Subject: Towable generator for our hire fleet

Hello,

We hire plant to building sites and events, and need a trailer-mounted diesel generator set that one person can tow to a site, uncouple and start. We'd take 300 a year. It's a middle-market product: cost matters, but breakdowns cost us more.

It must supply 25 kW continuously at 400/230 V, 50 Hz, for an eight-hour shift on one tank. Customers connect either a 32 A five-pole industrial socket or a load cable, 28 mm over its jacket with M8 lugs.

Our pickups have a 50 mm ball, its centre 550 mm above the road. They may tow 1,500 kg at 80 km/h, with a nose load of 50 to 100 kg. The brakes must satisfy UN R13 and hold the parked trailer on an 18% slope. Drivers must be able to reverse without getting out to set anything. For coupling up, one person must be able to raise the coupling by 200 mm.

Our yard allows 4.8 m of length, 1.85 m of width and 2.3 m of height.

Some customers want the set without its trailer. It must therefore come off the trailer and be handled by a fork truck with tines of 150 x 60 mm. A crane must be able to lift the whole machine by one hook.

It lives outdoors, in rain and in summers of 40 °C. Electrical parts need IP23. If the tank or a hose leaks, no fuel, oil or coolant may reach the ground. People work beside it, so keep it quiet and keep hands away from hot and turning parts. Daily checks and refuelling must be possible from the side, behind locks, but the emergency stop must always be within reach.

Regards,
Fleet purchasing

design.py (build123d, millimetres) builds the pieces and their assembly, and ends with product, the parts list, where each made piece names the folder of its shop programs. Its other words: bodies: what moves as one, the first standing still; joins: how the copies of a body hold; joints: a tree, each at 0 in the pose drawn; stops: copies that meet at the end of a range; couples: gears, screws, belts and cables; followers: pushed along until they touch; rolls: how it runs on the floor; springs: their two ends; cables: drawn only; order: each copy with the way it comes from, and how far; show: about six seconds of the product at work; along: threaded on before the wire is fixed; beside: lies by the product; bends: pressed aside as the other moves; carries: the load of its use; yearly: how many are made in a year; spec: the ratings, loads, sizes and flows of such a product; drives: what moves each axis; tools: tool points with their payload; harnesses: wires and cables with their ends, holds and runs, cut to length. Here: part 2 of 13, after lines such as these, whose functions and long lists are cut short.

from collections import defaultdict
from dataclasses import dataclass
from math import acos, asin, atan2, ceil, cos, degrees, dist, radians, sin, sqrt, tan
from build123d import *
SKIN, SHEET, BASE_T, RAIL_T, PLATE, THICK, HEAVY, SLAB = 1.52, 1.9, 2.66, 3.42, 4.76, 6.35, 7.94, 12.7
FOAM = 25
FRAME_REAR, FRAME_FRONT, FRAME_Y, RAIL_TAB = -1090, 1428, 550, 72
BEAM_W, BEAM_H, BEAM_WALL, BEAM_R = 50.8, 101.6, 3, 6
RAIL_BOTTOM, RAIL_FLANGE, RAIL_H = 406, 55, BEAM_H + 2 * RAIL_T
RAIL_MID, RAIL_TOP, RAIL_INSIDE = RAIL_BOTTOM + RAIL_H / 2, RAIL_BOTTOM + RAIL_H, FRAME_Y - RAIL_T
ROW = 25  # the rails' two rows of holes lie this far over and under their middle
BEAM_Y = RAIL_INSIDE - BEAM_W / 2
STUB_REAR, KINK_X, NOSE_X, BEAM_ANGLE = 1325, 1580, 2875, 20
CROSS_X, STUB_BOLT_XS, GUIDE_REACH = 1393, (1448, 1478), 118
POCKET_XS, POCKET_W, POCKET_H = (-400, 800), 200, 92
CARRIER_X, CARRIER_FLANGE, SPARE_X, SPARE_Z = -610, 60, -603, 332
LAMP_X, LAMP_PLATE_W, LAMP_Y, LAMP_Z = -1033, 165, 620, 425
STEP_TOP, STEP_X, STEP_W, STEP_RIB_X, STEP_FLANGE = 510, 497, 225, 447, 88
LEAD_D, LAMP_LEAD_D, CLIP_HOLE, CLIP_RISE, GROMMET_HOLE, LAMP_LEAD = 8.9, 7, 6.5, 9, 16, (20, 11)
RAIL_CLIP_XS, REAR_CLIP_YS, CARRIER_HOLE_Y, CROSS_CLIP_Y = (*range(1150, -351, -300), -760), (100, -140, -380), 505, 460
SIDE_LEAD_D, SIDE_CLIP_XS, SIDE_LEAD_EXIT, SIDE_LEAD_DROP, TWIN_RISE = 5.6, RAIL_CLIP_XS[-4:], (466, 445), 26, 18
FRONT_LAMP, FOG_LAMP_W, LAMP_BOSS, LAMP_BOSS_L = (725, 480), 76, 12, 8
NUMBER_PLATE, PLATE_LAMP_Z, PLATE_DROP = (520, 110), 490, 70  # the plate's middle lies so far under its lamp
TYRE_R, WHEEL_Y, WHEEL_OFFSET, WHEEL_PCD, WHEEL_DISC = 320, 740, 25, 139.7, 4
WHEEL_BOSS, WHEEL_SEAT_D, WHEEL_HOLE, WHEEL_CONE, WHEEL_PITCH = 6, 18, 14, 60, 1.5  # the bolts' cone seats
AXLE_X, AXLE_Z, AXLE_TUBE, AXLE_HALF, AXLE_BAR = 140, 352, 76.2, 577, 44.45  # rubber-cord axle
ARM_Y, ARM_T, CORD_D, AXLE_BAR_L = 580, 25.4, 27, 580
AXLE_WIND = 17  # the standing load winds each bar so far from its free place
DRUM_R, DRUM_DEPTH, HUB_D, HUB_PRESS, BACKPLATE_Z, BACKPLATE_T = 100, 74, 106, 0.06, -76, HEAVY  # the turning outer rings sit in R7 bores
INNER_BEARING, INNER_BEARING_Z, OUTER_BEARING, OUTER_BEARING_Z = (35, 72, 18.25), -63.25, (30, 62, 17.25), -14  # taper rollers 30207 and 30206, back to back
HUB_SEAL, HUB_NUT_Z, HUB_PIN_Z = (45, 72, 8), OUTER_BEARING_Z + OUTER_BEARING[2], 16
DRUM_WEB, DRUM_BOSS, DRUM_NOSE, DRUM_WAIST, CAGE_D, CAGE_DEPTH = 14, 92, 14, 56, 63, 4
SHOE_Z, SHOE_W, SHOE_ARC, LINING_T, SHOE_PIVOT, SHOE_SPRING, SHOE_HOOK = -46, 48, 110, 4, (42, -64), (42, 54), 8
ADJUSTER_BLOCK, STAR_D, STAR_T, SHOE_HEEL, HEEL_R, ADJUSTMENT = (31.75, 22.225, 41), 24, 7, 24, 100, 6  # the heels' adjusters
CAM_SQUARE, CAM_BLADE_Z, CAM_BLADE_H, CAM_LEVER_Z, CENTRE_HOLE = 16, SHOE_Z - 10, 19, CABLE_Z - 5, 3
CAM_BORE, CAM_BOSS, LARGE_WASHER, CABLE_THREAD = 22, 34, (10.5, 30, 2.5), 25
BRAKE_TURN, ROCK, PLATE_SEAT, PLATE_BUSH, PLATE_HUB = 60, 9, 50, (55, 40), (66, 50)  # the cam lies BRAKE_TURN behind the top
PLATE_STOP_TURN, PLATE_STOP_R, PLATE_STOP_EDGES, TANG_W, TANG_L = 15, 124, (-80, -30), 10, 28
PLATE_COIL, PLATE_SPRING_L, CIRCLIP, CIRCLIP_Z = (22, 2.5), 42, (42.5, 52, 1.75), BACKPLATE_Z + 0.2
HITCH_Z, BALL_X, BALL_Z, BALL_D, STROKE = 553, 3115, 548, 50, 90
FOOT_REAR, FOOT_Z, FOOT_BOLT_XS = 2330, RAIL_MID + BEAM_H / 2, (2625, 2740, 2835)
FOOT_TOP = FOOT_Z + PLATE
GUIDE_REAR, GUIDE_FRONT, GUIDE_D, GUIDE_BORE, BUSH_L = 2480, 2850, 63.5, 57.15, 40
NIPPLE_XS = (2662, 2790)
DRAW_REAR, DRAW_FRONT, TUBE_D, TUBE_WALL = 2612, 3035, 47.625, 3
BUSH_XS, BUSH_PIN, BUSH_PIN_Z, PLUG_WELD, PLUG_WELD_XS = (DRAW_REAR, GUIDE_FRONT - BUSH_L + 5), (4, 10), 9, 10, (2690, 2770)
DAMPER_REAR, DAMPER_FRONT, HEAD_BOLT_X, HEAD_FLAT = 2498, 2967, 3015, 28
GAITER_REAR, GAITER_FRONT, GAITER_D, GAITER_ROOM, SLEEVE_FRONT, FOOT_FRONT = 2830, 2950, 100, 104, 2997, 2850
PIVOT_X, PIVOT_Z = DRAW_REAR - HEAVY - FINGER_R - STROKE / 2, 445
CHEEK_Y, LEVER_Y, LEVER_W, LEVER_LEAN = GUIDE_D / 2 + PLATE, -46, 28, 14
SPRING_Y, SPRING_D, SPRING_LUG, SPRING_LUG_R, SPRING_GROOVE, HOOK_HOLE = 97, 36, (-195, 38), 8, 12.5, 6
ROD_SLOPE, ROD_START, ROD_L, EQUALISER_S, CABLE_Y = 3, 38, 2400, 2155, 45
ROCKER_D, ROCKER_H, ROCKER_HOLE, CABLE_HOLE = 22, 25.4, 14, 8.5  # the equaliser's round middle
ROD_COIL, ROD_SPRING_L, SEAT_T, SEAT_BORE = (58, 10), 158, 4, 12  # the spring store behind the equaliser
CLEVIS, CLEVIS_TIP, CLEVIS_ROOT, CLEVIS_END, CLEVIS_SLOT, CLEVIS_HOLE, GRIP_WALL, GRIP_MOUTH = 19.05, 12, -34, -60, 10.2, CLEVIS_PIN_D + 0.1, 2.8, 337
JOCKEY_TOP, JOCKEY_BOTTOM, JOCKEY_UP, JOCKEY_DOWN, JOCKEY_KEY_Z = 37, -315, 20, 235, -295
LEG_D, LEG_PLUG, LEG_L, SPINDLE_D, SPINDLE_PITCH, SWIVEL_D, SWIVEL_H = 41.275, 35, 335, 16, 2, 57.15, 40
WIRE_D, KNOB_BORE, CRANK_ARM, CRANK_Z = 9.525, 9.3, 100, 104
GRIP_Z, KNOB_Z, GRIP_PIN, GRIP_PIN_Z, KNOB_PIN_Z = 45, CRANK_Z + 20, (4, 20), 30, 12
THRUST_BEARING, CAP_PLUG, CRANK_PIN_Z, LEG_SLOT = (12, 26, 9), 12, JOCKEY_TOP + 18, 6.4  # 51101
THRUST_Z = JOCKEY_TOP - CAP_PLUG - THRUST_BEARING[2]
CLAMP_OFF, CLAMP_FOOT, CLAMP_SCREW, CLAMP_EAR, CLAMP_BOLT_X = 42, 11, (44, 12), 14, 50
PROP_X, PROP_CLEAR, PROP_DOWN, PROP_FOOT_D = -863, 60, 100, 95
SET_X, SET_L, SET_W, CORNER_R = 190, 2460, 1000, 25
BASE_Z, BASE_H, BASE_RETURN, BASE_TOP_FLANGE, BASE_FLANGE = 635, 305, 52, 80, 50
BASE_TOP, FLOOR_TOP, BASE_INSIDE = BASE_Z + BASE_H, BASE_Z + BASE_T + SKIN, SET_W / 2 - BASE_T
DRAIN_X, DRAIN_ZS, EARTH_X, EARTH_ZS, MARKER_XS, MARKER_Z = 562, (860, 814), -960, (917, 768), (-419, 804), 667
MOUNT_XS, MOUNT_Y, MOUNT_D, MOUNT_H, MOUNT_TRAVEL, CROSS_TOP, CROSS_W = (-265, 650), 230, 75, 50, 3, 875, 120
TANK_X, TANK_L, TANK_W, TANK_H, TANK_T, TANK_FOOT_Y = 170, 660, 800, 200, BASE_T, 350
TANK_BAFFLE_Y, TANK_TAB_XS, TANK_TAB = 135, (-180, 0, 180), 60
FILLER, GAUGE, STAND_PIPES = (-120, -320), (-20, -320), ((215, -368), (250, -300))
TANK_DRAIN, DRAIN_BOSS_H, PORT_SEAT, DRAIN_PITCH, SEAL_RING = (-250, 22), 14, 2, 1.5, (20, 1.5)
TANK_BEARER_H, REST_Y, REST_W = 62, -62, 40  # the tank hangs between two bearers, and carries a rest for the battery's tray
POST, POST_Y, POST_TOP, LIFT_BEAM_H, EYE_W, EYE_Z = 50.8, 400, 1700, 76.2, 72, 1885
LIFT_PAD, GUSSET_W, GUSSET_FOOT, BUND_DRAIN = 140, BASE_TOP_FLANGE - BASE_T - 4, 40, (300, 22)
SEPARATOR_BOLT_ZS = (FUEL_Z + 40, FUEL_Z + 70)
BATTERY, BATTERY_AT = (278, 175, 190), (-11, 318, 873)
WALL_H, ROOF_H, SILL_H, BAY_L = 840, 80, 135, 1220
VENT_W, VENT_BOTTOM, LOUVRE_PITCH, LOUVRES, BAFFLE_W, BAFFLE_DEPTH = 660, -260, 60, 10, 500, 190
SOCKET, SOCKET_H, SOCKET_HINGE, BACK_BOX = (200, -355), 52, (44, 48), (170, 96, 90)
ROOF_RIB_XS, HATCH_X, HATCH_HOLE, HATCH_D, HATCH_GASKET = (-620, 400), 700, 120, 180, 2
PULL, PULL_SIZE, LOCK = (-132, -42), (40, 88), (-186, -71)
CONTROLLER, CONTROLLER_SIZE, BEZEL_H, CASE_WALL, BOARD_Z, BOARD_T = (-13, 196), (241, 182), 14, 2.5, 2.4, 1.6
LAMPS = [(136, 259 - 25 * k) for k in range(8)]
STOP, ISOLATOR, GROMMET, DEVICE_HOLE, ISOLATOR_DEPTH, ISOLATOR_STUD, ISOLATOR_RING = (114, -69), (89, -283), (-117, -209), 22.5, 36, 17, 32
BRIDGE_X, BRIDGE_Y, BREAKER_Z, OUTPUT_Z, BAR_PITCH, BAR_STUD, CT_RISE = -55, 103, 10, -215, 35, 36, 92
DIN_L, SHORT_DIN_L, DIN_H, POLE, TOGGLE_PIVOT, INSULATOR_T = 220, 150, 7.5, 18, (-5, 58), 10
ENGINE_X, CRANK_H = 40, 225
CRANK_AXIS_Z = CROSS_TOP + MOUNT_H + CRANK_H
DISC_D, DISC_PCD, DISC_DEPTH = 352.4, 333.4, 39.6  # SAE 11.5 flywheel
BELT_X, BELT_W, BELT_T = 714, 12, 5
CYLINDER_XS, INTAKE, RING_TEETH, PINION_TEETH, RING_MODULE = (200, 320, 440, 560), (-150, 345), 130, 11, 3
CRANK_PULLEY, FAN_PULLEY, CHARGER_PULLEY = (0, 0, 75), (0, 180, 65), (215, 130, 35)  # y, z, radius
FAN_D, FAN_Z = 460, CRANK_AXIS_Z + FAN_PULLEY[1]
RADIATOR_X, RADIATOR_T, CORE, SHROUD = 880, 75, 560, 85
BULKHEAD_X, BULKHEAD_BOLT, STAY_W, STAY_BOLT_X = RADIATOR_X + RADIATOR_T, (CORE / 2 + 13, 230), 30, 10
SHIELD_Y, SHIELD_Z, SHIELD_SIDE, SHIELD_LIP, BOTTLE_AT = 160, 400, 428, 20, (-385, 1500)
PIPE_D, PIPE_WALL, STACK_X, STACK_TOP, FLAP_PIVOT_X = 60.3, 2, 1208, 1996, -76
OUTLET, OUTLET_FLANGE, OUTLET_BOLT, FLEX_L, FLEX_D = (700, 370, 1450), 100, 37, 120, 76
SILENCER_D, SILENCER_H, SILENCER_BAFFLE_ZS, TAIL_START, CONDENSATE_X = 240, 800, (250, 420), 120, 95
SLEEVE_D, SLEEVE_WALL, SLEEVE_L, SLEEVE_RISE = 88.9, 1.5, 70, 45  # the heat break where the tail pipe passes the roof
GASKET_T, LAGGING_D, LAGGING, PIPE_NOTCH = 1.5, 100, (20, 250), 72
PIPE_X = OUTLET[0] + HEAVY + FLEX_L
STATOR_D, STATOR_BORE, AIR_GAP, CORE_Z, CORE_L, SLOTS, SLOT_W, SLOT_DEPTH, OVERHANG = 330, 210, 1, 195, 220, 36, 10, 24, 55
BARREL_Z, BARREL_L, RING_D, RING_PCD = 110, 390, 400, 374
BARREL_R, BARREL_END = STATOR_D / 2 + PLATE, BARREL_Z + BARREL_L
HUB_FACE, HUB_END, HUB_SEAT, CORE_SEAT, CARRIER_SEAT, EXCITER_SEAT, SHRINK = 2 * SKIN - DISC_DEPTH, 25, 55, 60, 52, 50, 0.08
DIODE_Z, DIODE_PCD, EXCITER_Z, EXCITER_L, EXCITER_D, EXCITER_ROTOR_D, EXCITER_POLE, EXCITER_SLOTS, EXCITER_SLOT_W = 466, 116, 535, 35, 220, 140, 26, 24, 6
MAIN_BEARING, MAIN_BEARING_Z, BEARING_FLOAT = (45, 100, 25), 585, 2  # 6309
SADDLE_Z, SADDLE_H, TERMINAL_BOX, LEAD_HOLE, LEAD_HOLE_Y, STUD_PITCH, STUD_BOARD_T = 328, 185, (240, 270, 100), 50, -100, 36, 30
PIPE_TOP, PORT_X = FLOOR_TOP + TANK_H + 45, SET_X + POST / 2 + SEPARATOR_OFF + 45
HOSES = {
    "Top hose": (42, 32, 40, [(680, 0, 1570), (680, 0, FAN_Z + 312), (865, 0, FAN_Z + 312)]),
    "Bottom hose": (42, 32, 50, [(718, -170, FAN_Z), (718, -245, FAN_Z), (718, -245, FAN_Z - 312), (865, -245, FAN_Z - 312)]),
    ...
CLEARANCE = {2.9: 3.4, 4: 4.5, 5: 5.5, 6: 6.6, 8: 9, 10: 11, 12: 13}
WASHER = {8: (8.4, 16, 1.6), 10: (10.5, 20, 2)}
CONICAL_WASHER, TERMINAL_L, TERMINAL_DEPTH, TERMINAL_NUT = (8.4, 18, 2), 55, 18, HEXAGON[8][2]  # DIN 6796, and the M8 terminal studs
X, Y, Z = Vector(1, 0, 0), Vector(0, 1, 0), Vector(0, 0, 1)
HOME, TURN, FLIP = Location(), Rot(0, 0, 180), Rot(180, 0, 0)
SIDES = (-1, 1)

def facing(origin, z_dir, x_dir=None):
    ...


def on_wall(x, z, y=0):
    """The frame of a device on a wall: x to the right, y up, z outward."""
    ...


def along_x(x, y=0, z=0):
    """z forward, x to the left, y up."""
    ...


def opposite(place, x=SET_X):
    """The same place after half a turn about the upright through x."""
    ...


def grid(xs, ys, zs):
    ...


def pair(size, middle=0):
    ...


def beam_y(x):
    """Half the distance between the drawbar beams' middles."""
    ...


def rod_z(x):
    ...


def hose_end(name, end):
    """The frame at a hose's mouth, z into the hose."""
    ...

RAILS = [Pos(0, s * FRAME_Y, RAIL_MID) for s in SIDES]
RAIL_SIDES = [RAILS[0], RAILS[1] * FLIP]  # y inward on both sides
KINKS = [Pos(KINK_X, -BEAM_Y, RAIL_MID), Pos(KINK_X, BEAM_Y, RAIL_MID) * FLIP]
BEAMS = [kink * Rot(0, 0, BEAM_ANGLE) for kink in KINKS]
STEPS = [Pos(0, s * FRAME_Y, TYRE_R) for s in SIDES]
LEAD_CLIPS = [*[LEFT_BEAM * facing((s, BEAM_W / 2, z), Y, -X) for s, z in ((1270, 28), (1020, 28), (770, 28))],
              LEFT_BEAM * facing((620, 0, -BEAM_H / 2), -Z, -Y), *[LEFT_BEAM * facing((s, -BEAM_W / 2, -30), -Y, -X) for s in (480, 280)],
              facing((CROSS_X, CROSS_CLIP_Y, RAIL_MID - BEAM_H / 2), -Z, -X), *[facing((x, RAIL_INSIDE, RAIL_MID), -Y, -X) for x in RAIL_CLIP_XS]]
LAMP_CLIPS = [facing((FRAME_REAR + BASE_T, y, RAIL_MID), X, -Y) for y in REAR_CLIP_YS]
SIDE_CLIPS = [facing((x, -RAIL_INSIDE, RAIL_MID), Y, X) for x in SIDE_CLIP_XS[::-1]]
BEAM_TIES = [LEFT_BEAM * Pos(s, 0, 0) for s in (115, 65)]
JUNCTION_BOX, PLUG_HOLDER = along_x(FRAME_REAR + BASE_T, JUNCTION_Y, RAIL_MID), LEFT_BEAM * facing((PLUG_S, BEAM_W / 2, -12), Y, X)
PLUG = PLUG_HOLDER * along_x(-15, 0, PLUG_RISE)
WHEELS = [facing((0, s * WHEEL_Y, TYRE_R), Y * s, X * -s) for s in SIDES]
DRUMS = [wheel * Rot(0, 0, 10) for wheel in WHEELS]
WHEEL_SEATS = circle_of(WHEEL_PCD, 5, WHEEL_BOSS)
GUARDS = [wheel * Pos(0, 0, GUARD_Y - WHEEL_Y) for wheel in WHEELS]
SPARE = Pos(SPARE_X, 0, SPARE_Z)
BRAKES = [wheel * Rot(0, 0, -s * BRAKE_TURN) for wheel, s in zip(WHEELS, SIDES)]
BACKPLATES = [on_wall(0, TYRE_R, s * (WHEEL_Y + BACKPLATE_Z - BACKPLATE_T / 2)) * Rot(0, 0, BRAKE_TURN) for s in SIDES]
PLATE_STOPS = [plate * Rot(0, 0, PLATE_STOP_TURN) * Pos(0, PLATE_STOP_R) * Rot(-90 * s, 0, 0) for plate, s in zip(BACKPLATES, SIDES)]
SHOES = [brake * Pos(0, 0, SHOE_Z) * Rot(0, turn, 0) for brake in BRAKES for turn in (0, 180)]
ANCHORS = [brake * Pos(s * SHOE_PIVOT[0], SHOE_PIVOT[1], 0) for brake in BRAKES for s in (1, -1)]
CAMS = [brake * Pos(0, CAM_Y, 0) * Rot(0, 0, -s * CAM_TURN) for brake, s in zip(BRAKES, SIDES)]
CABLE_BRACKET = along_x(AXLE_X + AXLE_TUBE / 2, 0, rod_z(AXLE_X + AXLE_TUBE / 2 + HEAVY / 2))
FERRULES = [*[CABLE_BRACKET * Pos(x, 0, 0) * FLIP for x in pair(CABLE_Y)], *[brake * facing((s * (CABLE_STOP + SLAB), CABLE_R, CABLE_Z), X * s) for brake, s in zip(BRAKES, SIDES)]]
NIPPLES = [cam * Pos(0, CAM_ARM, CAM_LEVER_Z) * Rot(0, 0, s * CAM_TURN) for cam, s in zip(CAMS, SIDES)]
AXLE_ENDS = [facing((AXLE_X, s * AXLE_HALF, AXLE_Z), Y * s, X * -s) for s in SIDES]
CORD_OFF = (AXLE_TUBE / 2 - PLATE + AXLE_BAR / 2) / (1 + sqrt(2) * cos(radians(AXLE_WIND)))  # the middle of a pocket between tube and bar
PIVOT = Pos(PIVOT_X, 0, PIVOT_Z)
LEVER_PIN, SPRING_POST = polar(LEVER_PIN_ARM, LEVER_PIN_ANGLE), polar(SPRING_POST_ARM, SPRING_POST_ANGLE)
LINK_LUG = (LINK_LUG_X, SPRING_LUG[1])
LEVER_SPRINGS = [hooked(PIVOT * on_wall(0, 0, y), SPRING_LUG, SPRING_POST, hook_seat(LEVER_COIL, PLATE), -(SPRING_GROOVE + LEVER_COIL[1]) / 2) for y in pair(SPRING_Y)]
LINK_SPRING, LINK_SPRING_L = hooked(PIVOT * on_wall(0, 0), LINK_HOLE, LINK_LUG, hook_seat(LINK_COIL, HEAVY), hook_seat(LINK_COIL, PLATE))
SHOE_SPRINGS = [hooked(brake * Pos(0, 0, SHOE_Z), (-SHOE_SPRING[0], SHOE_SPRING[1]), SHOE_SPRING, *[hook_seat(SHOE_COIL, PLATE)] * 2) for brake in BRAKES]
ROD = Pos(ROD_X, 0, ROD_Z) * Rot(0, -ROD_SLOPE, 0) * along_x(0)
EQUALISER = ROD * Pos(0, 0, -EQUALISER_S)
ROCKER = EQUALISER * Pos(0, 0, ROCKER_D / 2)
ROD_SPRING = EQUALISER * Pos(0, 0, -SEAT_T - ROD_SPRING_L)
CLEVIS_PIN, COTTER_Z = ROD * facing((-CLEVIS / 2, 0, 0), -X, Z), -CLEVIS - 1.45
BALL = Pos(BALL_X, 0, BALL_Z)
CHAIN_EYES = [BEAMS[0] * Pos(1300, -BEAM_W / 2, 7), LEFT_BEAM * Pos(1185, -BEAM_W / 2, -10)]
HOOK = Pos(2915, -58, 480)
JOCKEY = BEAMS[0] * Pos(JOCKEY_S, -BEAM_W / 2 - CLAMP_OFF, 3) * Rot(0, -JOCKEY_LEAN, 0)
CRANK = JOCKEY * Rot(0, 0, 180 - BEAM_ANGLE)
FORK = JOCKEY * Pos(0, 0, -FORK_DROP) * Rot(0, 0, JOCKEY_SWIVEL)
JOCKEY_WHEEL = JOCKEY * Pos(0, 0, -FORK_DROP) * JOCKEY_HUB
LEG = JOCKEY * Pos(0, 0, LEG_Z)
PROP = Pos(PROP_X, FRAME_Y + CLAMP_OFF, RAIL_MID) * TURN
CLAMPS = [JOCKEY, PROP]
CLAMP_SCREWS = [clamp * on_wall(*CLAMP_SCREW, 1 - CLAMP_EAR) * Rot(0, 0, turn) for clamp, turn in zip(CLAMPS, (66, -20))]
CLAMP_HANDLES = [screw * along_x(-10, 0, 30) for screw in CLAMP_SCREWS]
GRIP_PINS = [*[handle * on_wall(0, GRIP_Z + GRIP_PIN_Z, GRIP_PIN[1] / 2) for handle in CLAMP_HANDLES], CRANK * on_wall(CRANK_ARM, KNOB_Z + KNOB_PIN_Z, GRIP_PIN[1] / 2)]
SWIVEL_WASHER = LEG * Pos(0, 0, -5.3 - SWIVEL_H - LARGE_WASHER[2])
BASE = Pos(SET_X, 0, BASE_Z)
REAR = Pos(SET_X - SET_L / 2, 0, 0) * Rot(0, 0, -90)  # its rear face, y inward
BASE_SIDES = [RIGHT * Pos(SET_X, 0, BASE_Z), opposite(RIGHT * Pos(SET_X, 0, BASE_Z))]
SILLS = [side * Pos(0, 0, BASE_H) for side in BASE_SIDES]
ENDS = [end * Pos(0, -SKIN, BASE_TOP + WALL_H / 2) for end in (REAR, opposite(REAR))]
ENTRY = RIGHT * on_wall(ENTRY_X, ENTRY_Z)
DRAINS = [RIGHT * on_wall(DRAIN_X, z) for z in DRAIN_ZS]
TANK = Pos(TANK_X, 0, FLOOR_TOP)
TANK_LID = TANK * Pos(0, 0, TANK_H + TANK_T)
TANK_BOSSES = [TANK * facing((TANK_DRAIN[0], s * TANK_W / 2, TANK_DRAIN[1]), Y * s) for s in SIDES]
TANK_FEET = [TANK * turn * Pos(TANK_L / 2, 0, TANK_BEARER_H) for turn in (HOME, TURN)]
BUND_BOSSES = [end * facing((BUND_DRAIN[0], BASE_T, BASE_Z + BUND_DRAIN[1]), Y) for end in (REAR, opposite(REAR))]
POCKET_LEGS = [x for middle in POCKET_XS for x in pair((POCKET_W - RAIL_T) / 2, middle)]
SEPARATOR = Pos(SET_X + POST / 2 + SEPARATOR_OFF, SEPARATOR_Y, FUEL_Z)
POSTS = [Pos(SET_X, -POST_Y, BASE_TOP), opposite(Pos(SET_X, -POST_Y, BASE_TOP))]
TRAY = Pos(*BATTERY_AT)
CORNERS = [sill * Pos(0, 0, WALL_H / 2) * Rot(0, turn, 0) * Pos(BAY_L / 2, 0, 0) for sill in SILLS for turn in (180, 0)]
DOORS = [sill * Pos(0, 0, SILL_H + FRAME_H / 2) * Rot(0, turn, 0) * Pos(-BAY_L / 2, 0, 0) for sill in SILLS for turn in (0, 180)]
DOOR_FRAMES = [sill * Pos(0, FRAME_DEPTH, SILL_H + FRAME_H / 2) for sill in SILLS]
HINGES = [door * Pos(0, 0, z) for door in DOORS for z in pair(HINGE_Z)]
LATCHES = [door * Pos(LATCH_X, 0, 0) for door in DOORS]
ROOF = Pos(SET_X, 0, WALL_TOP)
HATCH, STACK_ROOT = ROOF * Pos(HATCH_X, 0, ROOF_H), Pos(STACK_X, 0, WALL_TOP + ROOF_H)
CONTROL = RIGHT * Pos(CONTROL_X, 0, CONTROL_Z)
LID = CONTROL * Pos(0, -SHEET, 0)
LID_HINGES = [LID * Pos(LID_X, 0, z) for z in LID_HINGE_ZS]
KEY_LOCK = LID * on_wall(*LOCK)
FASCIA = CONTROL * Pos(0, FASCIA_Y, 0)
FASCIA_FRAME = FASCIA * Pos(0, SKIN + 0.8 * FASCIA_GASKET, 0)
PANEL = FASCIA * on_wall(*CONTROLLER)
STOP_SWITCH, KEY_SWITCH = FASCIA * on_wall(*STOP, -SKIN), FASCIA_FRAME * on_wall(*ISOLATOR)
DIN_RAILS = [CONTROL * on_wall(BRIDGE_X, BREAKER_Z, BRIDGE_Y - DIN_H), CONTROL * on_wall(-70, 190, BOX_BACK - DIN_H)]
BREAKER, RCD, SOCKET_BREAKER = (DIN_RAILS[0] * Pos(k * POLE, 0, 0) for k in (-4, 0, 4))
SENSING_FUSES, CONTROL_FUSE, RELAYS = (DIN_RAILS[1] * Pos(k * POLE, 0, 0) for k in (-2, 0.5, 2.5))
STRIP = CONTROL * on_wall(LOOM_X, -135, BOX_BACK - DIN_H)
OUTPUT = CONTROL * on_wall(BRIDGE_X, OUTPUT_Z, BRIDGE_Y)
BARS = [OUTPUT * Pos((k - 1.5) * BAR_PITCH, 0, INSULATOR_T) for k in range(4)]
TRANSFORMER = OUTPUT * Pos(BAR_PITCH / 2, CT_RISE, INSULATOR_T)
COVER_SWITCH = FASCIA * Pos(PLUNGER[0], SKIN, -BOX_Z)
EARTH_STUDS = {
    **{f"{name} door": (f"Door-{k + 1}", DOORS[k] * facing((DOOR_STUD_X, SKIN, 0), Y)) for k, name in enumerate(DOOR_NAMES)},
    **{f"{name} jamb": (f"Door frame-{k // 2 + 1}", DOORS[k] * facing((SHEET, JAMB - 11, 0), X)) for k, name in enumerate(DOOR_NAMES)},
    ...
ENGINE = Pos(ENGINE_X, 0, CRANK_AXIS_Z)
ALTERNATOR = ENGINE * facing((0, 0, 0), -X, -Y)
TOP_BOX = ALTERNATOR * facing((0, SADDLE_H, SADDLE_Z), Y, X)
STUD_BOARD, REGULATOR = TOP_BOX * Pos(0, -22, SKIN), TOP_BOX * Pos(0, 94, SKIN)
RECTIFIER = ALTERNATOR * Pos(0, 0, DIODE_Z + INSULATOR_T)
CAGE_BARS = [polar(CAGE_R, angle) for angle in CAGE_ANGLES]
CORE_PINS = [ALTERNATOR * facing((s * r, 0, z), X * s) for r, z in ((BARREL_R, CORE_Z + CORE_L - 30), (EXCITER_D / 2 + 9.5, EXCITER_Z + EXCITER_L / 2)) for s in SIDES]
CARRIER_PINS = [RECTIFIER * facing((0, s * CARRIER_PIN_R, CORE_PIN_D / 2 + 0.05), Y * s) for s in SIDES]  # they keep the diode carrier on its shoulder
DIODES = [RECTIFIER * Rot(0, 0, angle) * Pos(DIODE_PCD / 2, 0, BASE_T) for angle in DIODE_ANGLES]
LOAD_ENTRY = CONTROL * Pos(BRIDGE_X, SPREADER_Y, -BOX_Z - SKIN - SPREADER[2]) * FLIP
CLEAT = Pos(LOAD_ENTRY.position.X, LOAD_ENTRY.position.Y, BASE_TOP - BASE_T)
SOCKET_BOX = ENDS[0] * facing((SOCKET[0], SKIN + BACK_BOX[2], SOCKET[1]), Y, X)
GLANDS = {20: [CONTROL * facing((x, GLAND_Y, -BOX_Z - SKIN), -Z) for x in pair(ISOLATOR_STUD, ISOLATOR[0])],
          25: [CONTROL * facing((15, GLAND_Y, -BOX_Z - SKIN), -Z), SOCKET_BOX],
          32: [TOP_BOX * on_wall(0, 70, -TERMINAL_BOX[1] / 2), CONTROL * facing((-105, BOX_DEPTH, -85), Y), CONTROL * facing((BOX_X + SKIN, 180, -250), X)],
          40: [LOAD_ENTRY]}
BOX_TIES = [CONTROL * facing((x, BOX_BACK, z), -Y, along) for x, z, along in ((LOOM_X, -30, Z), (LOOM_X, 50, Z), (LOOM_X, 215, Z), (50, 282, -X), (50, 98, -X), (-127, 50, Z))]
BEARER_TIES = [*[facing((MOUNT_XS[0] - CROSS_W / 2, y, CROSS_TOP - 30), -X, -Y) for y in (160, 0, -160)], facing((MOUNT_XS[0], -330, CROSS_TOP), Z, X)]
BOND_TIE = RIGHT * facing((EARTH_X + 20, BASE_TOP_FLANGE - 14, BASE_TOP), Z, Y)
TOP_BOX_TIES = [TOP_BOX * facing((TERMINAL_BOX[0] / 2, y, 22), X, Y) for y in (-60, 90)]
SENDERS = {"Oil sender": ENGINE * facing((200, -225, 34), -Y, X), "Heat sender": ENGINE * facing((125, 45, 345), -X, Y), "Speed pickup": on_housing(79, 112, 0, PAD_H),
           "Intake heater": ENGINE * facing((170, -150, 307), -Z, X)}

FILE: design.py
SUPPLY_FUSE, STARTER_END, CHARGER_END = ENGINE * facing((470, 140, 40), Y, X), ENGINE * along_x(280, 200, 68), ENGINE * along_x(BELT_X - 147, *CHARGER_PULLEY[:2]) * FLIP
POST_CLAMPS = [TRAY * Pos(s * (BATTERY[0] / 2 - 30), BATTERY[1] / 2 - 30, BATTERY[2] - 20) * turn for s, turn in ((1, HOME), (-1, TURN))]
RADIATOR = along_x(RADIATOR_X, 0, FAN_Z)
STAYS = [Pos(BULKHEAD_X + SKIN, y, FAN_Z + BULKHEAD_BOLT[1]) for y in pair(BULKHEAD_BOLT[0])]
SILENCER, STACK, FLEX = Pos(STACK_X, 0, CROSS_TOP), Pos(STACK_X, 0, STACK_TOP), along_x(*OUTLET)
CONDENSATE = SILENCER * Pos(CONDENSATE_X, 0, 0) * FLIP
PLUG_SEATS = [*[drain * Pos(0, 0, PORT_SEAT) for drain in DRAINS], *[boss * FLIP for boss in BUND_BOSSES], *[boss * Pos(0, 0, DRAIN_BOSS_H) for boss in (*TANK_BOSSES, CONDENSATE)]]

PLACES = defaultdict(list, {
    # Trailer frame
    "Right rail": RAILS[:1], "Left rail": RAILS[1:],
    "Rear member": [Pos(FRAME_REAR, 0, RAIL_MID)],
    "Spare carrier": [Pos(CARRIER_X, 0, RAIL_MID)],
    "Spare hanger": [Pos(CARRIER_X, 0, SPARE_Z + WHEEL_BOSS)],
    "Set bearer": [Pos(x, 0, RAIL_TOP) for x in POCKET_XS],
    "Drawbar stub": KINKS, "Right drawbar beam": BEAMS[:1], "Left drawbar beam": BEAMS[1:],
    "Crush tube": [*[JOCKEY * on_wall(x, z, CLAMP_OFF + BEAM_W) for x in pair(CLAMP_BOLT_X) for z in pair(ROW)], *[side * on_wall(CROSS_X, z, RAIL_T + BEAM_W) for side in RAIL_SIDES for z in pair(ROW)]],
    "Long crush tube": [Pos(x, s * min(beam_y(x), BEAM_Y), RAIL_MID - BEAM_H / 2) for xs in (FOOT_BOLT_XS, STUB_BOLT_XS) for s in SIDES for x in xs],
    "Cross tube": [Pos(CROSS_X, 0, RAIL_MID)], "Cross tube end": [side * on_wall(CROSS_X, 0, RAIL_T + BEAM_W + SLAB) for side in RAIL_SIDES],
    "Nose plate": [along_x(NOSE_X, 0, RAIL_MID)],
    "Rod guide": [Pos(CROSS_X + BEAM_W / 2, 0, rod_z(CROSS_X + BEAM_W / 2 + GUIDE_REACH - RAIL_T / 2))],
    "Chain eye": CHAIN_EYES, "Safety chain": CHAIN_EYES[:1], "Short chain": CHAIN_EYES[1:],
    "Right lamp plate": [Pos(LAMP_X, -FRAME_Y, RAIL_MID)], "Left lamp plate": [Pos(LAMP_X, FRAME_Y, RAIL_MID)],
    "Rear lamp": [facing((LAMP_X, s * LAMP_Y, LAMP_Z), -X, -Y) for s in SIDES],
    "Lighting plug": [PLUG], "Plug holder": [PLUG_HOLDER], "Junction box": [JUNCTION_BOX], "Lamp lead clip": LAMP_CLIPS, "Beam tie": BEAM_TIES,
    "Lead clip": LEAD_CLIPS + SIDE_CLIPS,
    "Front lamp": [along_x(STEP_X, s * FRONT_LAMP[0], FRONT_LAMP[1]) for s in SIDES],
    "Number plate holder": [facing((FRAME_REAR, 0, PLATE_LAMP_Z), -X, -Y)],
    "Frame grommet": [*[facing((LAMP_X - LAMP_LEAD[1], s * FRAME_Y, LAMP_Z + LAMP_LEAD[0]), Y * s) for s in SIDES], facing((CARRIER_X, CARRIER_HOLE_Y, RAIL_MID), -X),
                      *[facing((CARRIER_X, y, RAIL_MID - SIDE_LEAD_DROP), -X) for y in pair(CARRIER_HOLE_Y)], *[facing((SIDE_LEAD_EXIT[0], s * FRAME_Y, SIDE_LEAD_EXIT[1]), Y * s) for s in SIDES]],
    "Mudguard": GUARDS,
    "Mudguard bracket A": [STEPS[0], opposite(STEPS[0], 0)], "Mudguard bracket B": [STEPS[1], opposite(STEPS[1], 0)],
    "Step gusset": [Pos(x, s * (FRAME_Y + BASE_T), STEP_TOP - BASE_T) * Rot(0, 0, 90 * s) for s in SIDES for x in pair(STEP_RIB_X)],
    "Wheel chock": [Pos(315, WHEEL_Y - WHEEL_OFFSET, 0)],
    # Axle, brakes and wheels
    "Axle tube": [Pos(AXLE_X, 0, AXLE_Z)],
    "Axle bracket": [Pos(AXLE_X, -FRAME_Y, AXLE_Z), Pos(AXLE_X, FRAME_Y, AXLE_Z) * TURN],
    "Cable bracket": [CABLE_BRACKET], "Cable ferrule": FERRULES,
    "Cable nipple": NIPPLES, "Cable stud": [ROCKER * Pos(x, 0, -SLAB / 2) for x in pair(CABLE_Y)],
    "Rubber cord": [on_wall(x, z) for x in pair(CORD_OFF, AXLE_X) for z in pair(CORD_OFF, AXLE_Z)],
    "Torsion bar": [end * Pos(0, 0, ARM_Y + ARM_T - AXLE_HALF) * Rot(0, 0, 45 + s * AXLE_WIND) for end, s in zip(AXLE_ENDS, SIDES)],
    "Swing arm": [on_wall(AXLE_X, AXLE_Z, y) for y in (-ARM_Y, ARM_Y + ARM_T)],
    "Stub axle": WHEELS,
    "Backplate": BACKPLATES, "Plate stop": PLATE_STOPS, "Plate spring": [stop * along_x(PLATE_STOP_EDGES[1]) for stop in PLATE_STOPS],
    **{name: [wheel * Pos(0, 0, BACKPLATE_Z - BACKPLATE_T - PLATE_HUB[1]) for wheel in WHEELS] for name in ("Plate hub", "Plate bush")},
    "Circlip": [wheel * Pos(0, 0, CIRCLIP_Z) for wheel in WHEELS],
    "Adjuster block": [brake * Pos(0, SHOE_PIVOT[1], BACKPLATE_Z) for brake in BRAKES],
    "Adjuster screw": [brake * facing((s * (SHOE_HEEL - STAR_T), SHOE_PIVOT[1], SHOE_Z), X * s, Z) for brake in BRAKES for s in (1, -1)],
    "Anchor pin": ANCHORS, "Cam boss": CAMS, "Brake cam": CAMS,
    "Cam lever": [cam * Pos(0, 0, CAM_LEVER_Z - THICK) for cam in CAMS],
    "Shoe web": SHOES, "Shoe tip": SHOES, "Shoe table": SHOES, "Brake lining": SHOES,
    "Shoe spring": [place for place, _ in SHOE_SPRINGS],
    "Brake drum": DRUMS, "Wheel bolt": [drum * Pos(seat) for drum in DRUMS for seat in WHEEL_SEATS],
    **{f"Bearing 30207 {ring} ring": [wheel * Pos(0, 0, INNER_BEARING_Z) for wheel in WHEELS] for ring in ("inner", "outer")},
    **{f"Bearing 30206 {ring} ring": [wheel * Pos(0, 0, HUB_NUT_Z) * FLIP for wheel in WHEELS] for ring in ("inner", "outer")},
    "Hub seal": [wheel * Pos(0, 0, INNER_BEARING_Z - HUB_SEAL[2]) for wheel in WHEELS],
    "Hub nut": [wheel * Pos(0, 0, HUB_NUT_Z) for wheel in WHEELS], "Hub pin": [wheel * on_wall(0, HUB_PIN_Z, 18) for wheel in WHEELS],
    "Hub cap": [wheel * Pos(0, 0, DRUM_NOSE) for wheel in WHEELS],
    "Rim": [*DRUMS, SPARE], "Tyre": [*DRUMS, SPARE], "Tyre valve": [wheel * Rot(0, 0, -27) for wheel in (*DRUMS, SPARE)],
    # Overrun hitch
    "Overrun foot": [Pos(PIVOT_X, 0, FOOT_Z)],
    "Overrun hood": [Pos(DRAW_REAR, 0, HITCH_Z)],
    "Guide tube": [along_x(GUIDE_REAR, 0, HITCH_Z)], "Tube plug": [along_x(GUIDE_REAR, 0, HITCH_Z)],
    "Grease nipple": [Pos(x, 0, HITCH_Z + GUIDE_D / 2 + RAIL_T) for x in NIPPLE_XS],
    "Link cheek": [PIVOT * on_wall(0, 0, y) for y in (-GUIDE_D / 2, CHEEK_Y)],
    "Lever guard": [on_wall(PIVOT_X, FOOT_TOP, LEVER_Y - HEAVY - 4)],
    "Spring lug": [*[PIVOT * on_wall(*SPRING_LUG, y - PLATE / 2) * Rot(0, 180, 0) for y in pair(SPRING_Y)], PIVOT * on_wall(*LINK_LUG, PLATE / 2)],
    "Spring post": [PIVOT * facing((SPRING_POST[0], 0, SPRING_POST[1]), Y * s) for s in SIDES],
    "Guide bush": [along_x(x, 0, HITCH_Z) for x in BUSH_XS], "Stop sleeve": [along_x(BUSH_XS[0] + BUSH_L, 0, HITCH_Z)],
    "Bush pin": [Pos(x + BUSH_PIN_Z, 0, HITCH_Z + GUIDE_D / 2 + RAIL_T - BUSH_PIN[1]) for x in BUSH_XS],
    "Draw tube": [along_x(DRAW_REAR, 0, HITCH_Z)],
    "Push collar": [along_x(DRAW_REAR - HEAVY, 0, HITCH_Z)],
    "Damper body": [along_x(DAMPER_FRONT, 0, HITCH_Z)], "Damper rod": [along_x(DAMPER_REAR, 0, HITCH_Z)],
    "Gaiter": [along_x(GAITER_REAR, 0, HITCH_Z)],
    "Coupling head": [BALL], "Coupling handle": [BALL], "Coupling sleeve": [along_x(GAITER_FRONT, 0, HITCH_Z)],
    "Brake link": [PIVOT * on_wall(0, 0, HEAVY / 2)], "Link hub": [PIVOT * on_wall(0, 0)], "Pivot sleeve": [PIVOT * on_wall(0, 0)],
    "Lever bush": [PIVOT * turn * on_wall(0, 0, -CHEEK_Y) for turn in (HOME, TURN)], "Lever arm": [PIVOT * on_wall(0, 0, HEAVY - LEVER_Y)],
    "Handbrake lever": [PIVOT * on_wall(0, 0, LEVER_Y)], "Handbrake grip": [PIVOT * on_wall(0, 0, LEVER_Y - HEAVY / 2)],
    "Lever pin": [PIVOT * on_wall(*LEVER_PIN)],
    "Handbrake spring": [place for place, _ in LEVER_SPRINGS], "Link spring": [LINK_SPRING],
    "Clevis": [ROD], "Clevis pin": [CLEVIS_PIN], "Clevis cotter": [CLEVIS_PIN * on_wall(0, COTTER_Z, 9)], "Brake rod": [ROD * Pos(0, 0, -ROD_START)], "Equaliser": [ROCKER * on_wall(0, 0, ROCKER_H / 2)],
    "Rod spring": [ROD_SPRING], "Spring seat": [EQUALISER * FLIP, ROD_SPRING * Pos(0, 0, -SEAT_T)],
    "Breakaway hook": [HOOK],
    # Jockey wheel and prop
    "Tube clamp": CLAMPS, "Clamp screw": CLAMP_SCREWS, "Clamp handle": CLAMP_HANDLES,
    "Clamp grip": [handle * Pos(0, 0, GRIP_Z) for handle in CLAMP_HANDLES],
    "Jockey tube": [JOCKEY], "Jockey spindle": [CRANK], "Crank hub": [CRANK], "Jockey crank": [CRANK],
    "Tube cap": [JOCKEY * Pos(0, 0, JOCKEY_TOP), PROP * Pos(0, 0, JOCKEY_TOP + PROP_DOWN)],
    "Crank pin": [CRANK * on_wall(0, CRANK_PIN_Z, 10), *GRIP_PINS], **{f"Thrust bearing {ring} ring": [JOCKEY * Pos(0, 0, THRUST_Z)] for ring in ("shaft", "housing")},
    "Crank knob": [CRANK * Pos(CRANK_ARM, 0, KNOB_Z)],
    "Jockey leg": [LEG], "Jockey nut": [LEG * Pos(0, 0, LEG_L)], "King pin": [LEG],
    "Swivel boss": [FORK], "Fork arm": [FORK * on_wall(0, 0, y) for y in (-SWIVEL_D / 2, SWIVEL_D / 2 + PLATE)],
    "Jockey rim": [JOCKEY_WHEEL], "Jockey tyre": [JOCKEY_WHEEL], "Axle sleeve": [JOCKEY_WHEEL],
    "Prop tube": [PROP * Pos(0, 0, PROP_CLEAR + PLATE - RAIL_MID)], "Prop foot": [PROP * Pos(0, 0, PROP_CLEAR - RAIL_MID)],
    # Base, tank and lifting frame
    "Right base side": BASE_SIDES[:1], "Left base side": BASE_SIDES[1:],
    "Base end": [end * Pos(0, 0, BASE_Z) for end in (REAR, opposite(REAR))],
    "Base floor": [BASE * Pos(0, 0, BASE_T)],
    "Fork pocket": [Pos(x, 0, BASE_Z - POCKET_H) for x in POCKET_XS],
    "Cross bearer": [*[Pos(x, 0, CROSS_TOP) for x in (*MOUNT_XS, STACK_X)], *[TANK * Pos(x, 0, TANK_BEARER_H) for x in pair((TANK_L + CROSS_W) / 2 + 1)]],
    "Radiator bearer": [Pos(BULKHEAD_X + 45, 0, BASE_TOP)],
    "Base gusset": [sill * Pos(x, BASE_T, -BASE_T) for sill in SILLS for x in pair((LIFT_PAD + PLATE) / 2)], "Lifting pad": [sill * Pos(0, BASE_T, -BASE_T - SLAB) for sill in SILLS],
    "Bearer knee": [Pos(x, s * BASE_INSIDE, FLOOR_TOP) * turn for s, turn in zip(SIDES, (HOME, TURN)) for x in POCKET_LEGS[1:3]],
    "Entry flap": [ENTRY], "Entry frame": [ENTRY * Pos(0, 0, 2)], "Entry trim": [ENTRY], "Cable cleat": [CLEAT],
    "Drain port": DRAINS, "Drain nut": [drain * Pos(0, 0, -BASE_T) * FLIP for drain in DRAINS],
    "Drain plug": PLUG_SEATS,
    "Side marker": [facing((x, s * SET_W / 2, MARKER_Z), Y * s, X * -s) for s in SIDES for x in MARKER_XS],
    "Rear reflector": [REAR * on_wall(x, BASE_Z + BASE_H / 2) for x in pair(380)],
    "Tank shell": [TANK], "Tank end": [TANK * on_wall(0, 0, y) for y in (TANK_T - TANK_W / 2, TANK_W / 2)],
    "Tank baffle": [TANK * on_wall(0, 0, y) for y in pair(TANK_BAFFLE_Y, TANK_T / 2)], "Tank lid": [TANK * Pos(0, 0, TANK_H)], "Tank foot": TANK_FEET,
    "Filler neck": [TANK_LID * Pos(*FILLER), TANK_LID * Pos(*GAUGE)],
    "Filler cap": [TANK_LID * Pos(*FILLER, 45)], "Fuel gauge": [TANK_LID * Pos(*GAUGE, 45)],
    "Stand pipe": [Pos(TANK_X + x, y, PIPE_TOP) for x, y in STAND_PIPES],
    "Drain boss": TANK_BOSSES + BUND_BOSSES, "Water separator": [SEPARATOR],
    "Lifting foot": POSTS, "Lifting post": [post * Pos(0, 0, SLAB) for post in POSTS],
    "Lifting beam": [Pos(SET_X, 0, POST_TOP + LIFT_BEAM_H / 2)], "Lifting eye": [along_x(SET_X - SLAB / 2, 0, EYE_Z)],
    "Tray rest": [TRAY * Pos(0, REST_Y, -RAIL_T)], "Battery tray": [TRAY], "Battery": [TRAY], "Battery strap": [TRAY],
    "Plus clamp": POST_CLAMPS[:1], "Minus clamp": POST_CLAMPS[1:], "Heavy tie saddle": [*BEARER_TIES, BOND_TIE],
    "Vibration mount": [Pos(x, y, CROSS_TOP) for x in MOUNT_XS for y in pair(MOUNT_Y)],
    # Engine, cooling and exhaust
    **{name: [ENGINE] for name in ("Engine", "Exhaust manifold", "Lift pump", "Injection pump", "Oil filter", "Fuel filter", "Starter", "Charger")},
    **{name: [ENGINE * along_x(0, *INTAKE)] for name in ("Air cleaner", "Cleaner cover", "Air element")},
    "Crankshaft": [ENGINE * along_x(0)],
    **{name: [place] for name, place in SENDERS.items()}, "Supply fuse": [SUPPLY_FUSE],
    "Cooling fan": [ENGINE * along_x(BELT_X, *FAN_PULLEY[:2])], "Charger pulley": [ENGINE * along_x(BELT_X, *CHARGER_PULLEY[:2])],
    "Fan belt": [ENGINE * along_x(BELT_X)],
    "Lower belt guard": [ENGINE], "Upper belt guard": [ENGINE], "Heat shield": [ENGINE], "Expansion bottle": [facing((BULKHEAD_X, *BOTTLE_AT), -X, -Y)],
    "Radiator": [RADIATOR], "Radiator stay": STAYS, "Fan guard": [RADIATOR * Pos(0, 0, -SHROUD - BASE_T)], "Bulkhead": [Pos(BULKHEAD_X, 0, BASE_TOP)],
    **{name: [Pos(*hose[3][0])] for name, hose in HOSES.items()},
    **{f"Hose clip {d}": [hose_end(name, end) * Pos(0, 0, 6) for name in HOSES if HOSES[name][0] == d for end in (0, 1)] for d in (42, 18, 16)},
    "Silencer foot": [SILENCER], "Condensate boss": [CONDENSATE], "Silencer shell": [SILENCER * Pos(0, 0, BASE_T)], "Silencer top": [SILENCER * Pos(0, 0, SILENCER_H)],
    "Silencer baffle": [SILENCER * Pos(0, 0, z) * Rot(0, 0, 180 * k) for k, z in enumerate(SILENCER_BAFFLE_ZS)],
    "Tail pipe": [STACK], "Exhaust flange": [FLEX], "Exhaust bellows": [FLEX * Pos(0, 0, HEAVY)], "Exhaust pipe": [Pos(*OUTLET) * Pos(HEAVY + FLEX_L, 0, 0)],
    "Bellows collar": [FLEX * Pos(0, 0, HEAVY + FLEX_L)], "Exhaust gasket": [FLEX * Pos(0, 0, -GASKET_T)], "Exhaust lagging": [Pos(PIPE_X, *OUTLET[1:])],
    "Lagging clip": [*[FLEX * Pos(0, 0, z) for z in (LAGGING[0] + 15, LAGGING[1] - 50, LAGGING[1] + 60)], on_wall(STACK_X, OUTLET[2], SILENCER_D / 2 + 40)],
    "Closing plate": [along_x(BULKHEAD_X + SKIN, *OUTLET[1:])],
    "Rain cap clamp": [STACK], "Rain flap": [STACK],
    # Alternator
    "Adaptor": [ALTERNATOR], "Vent screen": [ALTERNATOR * turn for turn in (HOME, TURN)],

    "Barrel": [ALTERNATOR * Pos(0, 0, BARREL_Z)], "Barrel ring": [ALTERNATOR * Pos(0, 0, z) for z in (BARREL_Z, BARREL_END - SLAB)],
    "Alternator foot": [Pos(MOUNT_XS[0], 0, CRANK_AXIS_Z)], "Box saddle": [Pos(ENGINE_X - SADDLE_Z, 0, CRANK_AXIS_Z)],
    **{name: [ALTERNATOR * Pos(0, 0, CORE_Z)] for name in ("Stator core", "Stator winding", "Rotor core")},
    "Field coil": [ALTERNATOR * Pos(0, 0, CORE_Z) * Rot(0, 0, 90 * k) for k in range(4)],
    "Cage plate": [ALTERNATOR * Pos(0, 0, CORE_Z + z) for z in (-SHEET, CORE_L)], "Cage bar": [ALTERNATOR * Pos(*bar, CORE_Z - SHEET) for bar in CAGE_BARS],
    "Rotor shaft": [ALTERNATOR], "Coupling hub": [ALTERNATOR], "Shaft key": [ALTERNATOR * Pos(HUB_SEAT / 2 - 6, 0, -3)],
    "Coupling disc": [ALTERNATOR * Pos(0, 0, k * SKIN - DISC_DEPTH) for k in range(2)],
    "Alternator fan": [ALTERNATOR * Pos(0, 0, HUB_END)],
    "Diode carrier": [ALTERNATOR * Pos(0, 0, DIODE_Z)], "Diode plate": [RECTIFIER, RECTIFIER * TURN], "Forward diode": DIODES[:3], "Reverse diode": DIODES[3:],
    **{name: [ALTERNATOR * Pos(0, 0, EXCITER_Z)] for name in ("Exciter rotor core", "Exciter rotor winding", "Exciter stator core")},
    "Exciter coil": [ALTERNATOR * Pos(0, 0, EXCITER_Z) * Rot(0, 0, 45 * k) for k in range(8)],
    **{f"Bearing 6309 {ring} ring": [ALTERNATOR * Pos(0, 0, MAIN_BEARING_Z)] for ring in ("inner", "outer")},
    "End shield": [ALTERNATOR * Pos(0, 0, BARREL_END)], "Core pin": CORE_PINS + CARRIER_PINS,
    "Terminal box": [TOP_BOX], "Terminal box lid": [TOP_BOX * Pos(0, 0, TERMINAL_BOX[2])],
    "Terminal board": [STUD_BOARD], "Voltage regulator": [REGULATOR], "Lead bush": [TOP_BOX * Pos(0, LEAD_HOLE_Y, SKIN)],
    # Canopy
    "Control corner panel": CORNERS[:1], "Corner panel A": CORNERS[1::2], "Corner panel B": CORNERS[2:3], "Panel lining": CORNERS[1:],
    "Rear panel": ENDS[:1], "Front panel": ENDS[1:],
    "Louvre": [end * Pos(0, SKIN, VENT_BOTTOM - 6 + k * LOUVRE_PITCH) for end in ENDS for k in range(LOUVRES)],
    "Louvre screen": [end * Pos(0, SKIN, 0) for end in ENDS],
    "Intake baffle": [ENDS[0] * Pos(0, SKIN, 0)], "Baffle lining": [ENDS[0] * on_wall(0, 0, BAFFLE_DEPTH)],
    "Power socket": [ENDS[0] * on_wall(*SOCKET)], "Socket lid": [ENDS[0] * on_wall(*SOCKET)], "Socket box": [SOCKET_BOX],
    "Sill": SILLS, "Sill lining": SILLS, "Door frame": DOOR_FRAMES, "Centre post": [frame * Pos(0, SHEET, 0) for frame in DOOR_FRAMES],
    "Door": DOORS, "Door lining": DOORS, "Door seal": DOORS,
    "Hinge leaf": HINGES, "Hinge strap": HINGES, "Latch pan": LATCHES, "Latch paddle": LATCHES, "Latch bolt": LATCHES, "Latch barrel": LATCHES,
    "Right roof half": [ROOF], "Left roof half": [ROOF], "Roof lining": [ROOF * Pos(0, 0, ROOF_H - SKIN - FOAM)],
    "Roof corner": [ROOF * Pos(sx * (SET_L / 2 - CORNER_R), sy * (SET_W / 2 - CORNER_R)) * Rot(0, 0, 90 * k) for k, (sx, sy) in enumerate(((1, 1), (-1, 1), (-1, -1), (1, -1)))],
    "Roof rib": [ROOF * Pos(x, 0, ROOF_H - SKIN) for x in ROOF_RIB_XS],
    "Stack sleeve": [STACK_ROOT * Pos(0, 0, SLEEVE_RISE)], "Sleeve lid": [STACK_ROOT * Pos(0, 0, SLEEVE_RISE)], "Stack collar": [STACK_ROOT], "Eye gasket": [ROOF * Pos(0, 0, ROOF_H)],
    "Hatch gasket": [HATCH], "Filler hatch": [HATCH * Pos(0, 0, 0.8 * HATCH_GASKET)], "Earth stud": [place for _, place in EARTH_STUDS.values()],
    # Control panel
    "Surround": [CONTROL], "Control box": [CONTROL], "Control box top": [CONTROL], "Control box floor": [CONTROL * Rot(0, 180, 0)],
    "Fascia frame": [FASCIA_FRAME], "Fascia gasket": [FASCIA_FRAME], "Fascia": [FASCIA], "Terminal cover": [FASCIA], "Stop pocket": [FASCIA],
    "Blanking plate": [FASCIA * on_wall(CONTROLLER[0], 70)],
    "Bridge": [CONTROL * Pos(BRIDGE_X, BRIDGE_Y, z) for z in (BREAKER_Z, OUTPUT_Z)],
    "Control door": [LID], "Window pane": [LID * Pos(0, SKIN, 0)], "Door pull": [LID * on_wall(*PULL)],
    "Small hinge leaf": LID_HINGES, "Small hinge flap": LID_HINGES,
    "Lock body": [KEY_LOCK], "Lock plug": [KEY_LOCK], "Lock tongue": [KEY_LOCK * Pos(0, 0, -19 - BASE_T)], "Panel nut M16": [KEY_LOCK * Pos(0, 0, -SKIN) * FLIP],
    "Controller bezel": [PANEL], "Controller back": [PANEL * Pos(0, 0, -SKIN)], "Controller board": [PANEL * Pos(0, 0, BOARD_Z)],
    "Keypad": [PANEL * Pos(0, 0, BEZEL_H - CASE_WALL)], "Display": [PANEL * Pos(0, 0, BEZEL_H - CASE_WALL)],
    "Signal lamp": [FASCIA * on_wall(*lamp) for lamp in LAMPS],
    "Stop switch": [STOP_SWITCH], "Stop button": [STOP_SWITCH], "Battery isolator": [KEY_SWITCH], "Isolator key": [KEY_SWITCH * Rot(0, 0, 205)],
    "Panel nut M22": [FASCIA * on_wall(*STOP, SKIN) * FLIP], "Isolator ring": [KEY_SWITCH],
    "Grommet": [FASCIA * on_wall(*GROMMET)], "Grommet cup": [FASCIA * on_wall(*GROMMET, SKIN) * FLIP], "Spreader box": [LOAD_ENTRY], "Tie saddle": BOX_TIES + TOP_BOX_TIES,
    "DIN rail": DIN_RAILS, "Main breaker": [BREAKER], "Breaker toggle": [BREAKER * Pos(0, *TOGGLE_PIVOT) * Rot(-30, 0, 0)],
    "Residual current device": [RCD], "Socket breaker": [SOCKET_BREAKER], "Sensing fuses": [SENSING_FUSES], "Control fuse": [CONTROL_FUSE], "Relay block": [RELAYS],
    "Cover switch": [COVER_SWITCH], "Short DIN rail": [STRIP], "Terminal strip": [STRIP],
    "Output board": [OUTPUT], "Output bar": [bar * Pos(0, 0, TERMINAL_NUT) for bar in BARS], "Current transformer": [TRANSFORMER],
    **{f"Cable gland M{d}": glands for d, glands in GLANDS.items()},
    **{f"Panel nut M{d}": [gland * Pos(0, 0, -SKIN) * FLIP for gland in glands] for d, glands in GLANDS.items()},
})

# ================================================================ fastenings


@dataclass
class Fastening:
    d: float
    length: float
    grip: float
    heads: list  # frames under the heads, z out of the work
    through: tuple  # pieces with a clearance hole
    hole: float
    tapped: str  # the piece with the thread
    clinched: list  # the copy that carries each clinch nut
    studs_of: str  # the bought piece whose studs these are
    washers: list
    screws: list
    nuts: list


FASTENINGS = {}


def enlist(piece, places):
    first = len(PLACES[piece]) + 1
    PLACES[piece] += places
    return [f"{piece}-{first + k}" for k in range(len(places))]


def fasten(key, kind, d, length, frames, out, points, grip, *through, tapped="", clinched=(), studs_of="", washer=False, hole=None):
    """Screws at the points of each frame. They end in lock nuts, unless a tapped piece or the copies with clinch nuts (one a frame) are named.
    Steel machine screws without a lock nut are set with thread-locking compound; their threads are drawn plain"""
    heads = [frame * facing(point, out) for frame in frames for point in points]
    behind = [head * Pos(0, 0, -grip) * FLIP for head in heads]
    size = f"{d}x{length}" if kind == "Tapping screw" else f"M{d}x{length}"
    washers = enlist(f"Washer M{d}", heads) if washer else []
    screws = [] if studs_of else enlist(f"{kind} {size}", [head * Pos(0, 0, WASHER[d][2] if washer else 0) for head in heads])
    nuts = [] if tapped else enlist(f"{'Clinch nut' if clinched else 'Lock nut'} M{d}", behind)
    FASTENINGS[key] = Fastening(d, length, grip, heads, through, hole or CLEARANCE[d], tapped, [c for c in clinched for _ in points], studs_of, washers, screws, nuts)


TERMINAL_PARTS, LUG_SEATS = defaultdict(list), {}


def terminal_studs(key, frames, wall_t=0, bar_t=0, behind=False):
    """Studs that nuts fix through a wall so thick, or else in a tapped board. Each lug, and the bar under it, lies between that nut and
    a second one with a conical washer, so that no contact pressure passes through insulation; `behind` gives such a seat at both ends."""
    def put_on(step, piece, places):
        TERMINAL_PARTS[step].append((enlist(piece, places), places))
        return TERMINAL_PARTS[step][-1][0]

    backs = [frame * Pos(0, 0, -wall_t) * FLIP for frame in frames] if wall_t else []
    studs = put_on(key, "Terminal stud", [frame * Pos(0, 0, (TERMINAL_L + bar_t - wall_t) / 2 if wall_t else TERMINAL_L - TERMINAL_DEPTH) for frame in frames])
    put_on(key, "Terminal nut", frames + backs)
    for name, faces, rise in [(key, frames, TERMINAL_NUT + bar_t), *[(f"{key} behind", backs, TERMINAL_NUT)] * behind]:
        LUG_SEATS[name] = [(stud, face * Pos(0, 0, rise)) for stud, face in zip(studs, faces)]
        put_on(f"{key} tops", "Conical washer", [face * Pos(0, 0, rise) for face in faces])
        put_on(f"{key} tops", "Terminal nut", [face * Pos(0, 0, rise + CONICAL_WASHER[2]) for face in faces])


BOTH_RAILS = ("Right rail", "Left rail")
BOTH_BEAMS = ("Right drawbar beam", "Left drawbar beam")
BOTH_BRACKETS = ("Mudguard bracket A", "Mudguard bracket B")
BOTH_LAMP_PLATES = ("Right lamp plate", "Left lamp plate")
BOTH_BASE_SIDES = ("Right base side", "Left base side")
ALL_CORNERS = ("Control corner panel", "Corner panel A", "Corner panel B")
CORNER_PANELS = ["Control corner panel-1", "Corner panel A-1", "Corner panel B-1", "Corner panel A-2"]
BOTH_ENDS = ("Rear panel", "Front panel")
ROOF_HALVES = ("Right roof half", "Left roof half")

# Stock nuts and washers that sit on other pieces' threads, by their job
STOCK_PARTS = {
    "Ferrule nut": enlist("Lock nut M8", [ferrule * Pos(0, 0, -t) * FLIP for ferrule, t in zip(FERRULES, (HEAVY, HEAVY, SLAB, SLAB))]),
    "Cable nut": enlist("Lock nut M8", [ROCKER * Pos(x, 0, SLAB / 2) for x in pair(CABLE_Y)]),
    "Nipple nut": enlist("Lock nut M6", [nipple * Pos(0, 0, -THICK - 0.3) * FLIP for nipple in NIPPLES]),
    "Shoe nut": enlist("Lock nut M10", [anchor * Pos(0, 0, SHOE_Z + PLATE / 2 + 0.2) for anchor in ANCHORS]),
    "Cam nut": enlist("Lock nut M10", [cam * Pos(0, 0, CAM_LEVER_Z - THICK - LARGE_WASHER[2]) * FLIP for cam in CAMS]),
    "Post sleeve": enlist("Crush tube", [post * along_x(-POST / 2, 0, z - BASE_TOP) for post in POSTS for z in SEPARATOR_BOLT_ZS]),
    "Cam washer": enlist("Large washer", [cam * Pos(0, 0, CAM_LEVER_Z - THICK) * FLIP for cam in CAMS]), "Swivel washer": enlist("Large washer", [SWIVEL_WASHER]),
    "Rod nut": enlist("Lock nut M10", [EQUALISER * Pos(0, 0, ROCKER_D + WASHER[10][2]), ROD * Pos(0, 0, CLEVIS_END) * FLIP, ROD_SPRING * Pos(0, 0, -SEAT_T) * FLIP]),
    "Rod washer": enlist("Washer M10", [EQUALISER * Pos(0, 0, ROCKER_D)]),
}

# Trailer
fasten("rear member", "Bolt", 8, 20, [HOME], Z, grid((-997, -973), pair(BEAM_Y), [RAIL_BOTTOM + RAIL_T + BASE_T]), RAIL_T + BASE_T, "Rear member", *BOTH_RAILS)
fasten("carrier webs", "Bolt", 10, 30, RAIL_SIDES[:1], -Y, [(-577, 0, ROW)], RAIL_T + BASE_T, "Spare carrier", *BOTH_RAILS, washer=True)
fasten("carrier web left", "Bolt", 10, 30, RAILS[1:], Y, [(-577, 0, ROW)], RAIL_T + BASE_T, "Spare carrier", *BOTH_RAILS, washer=True)
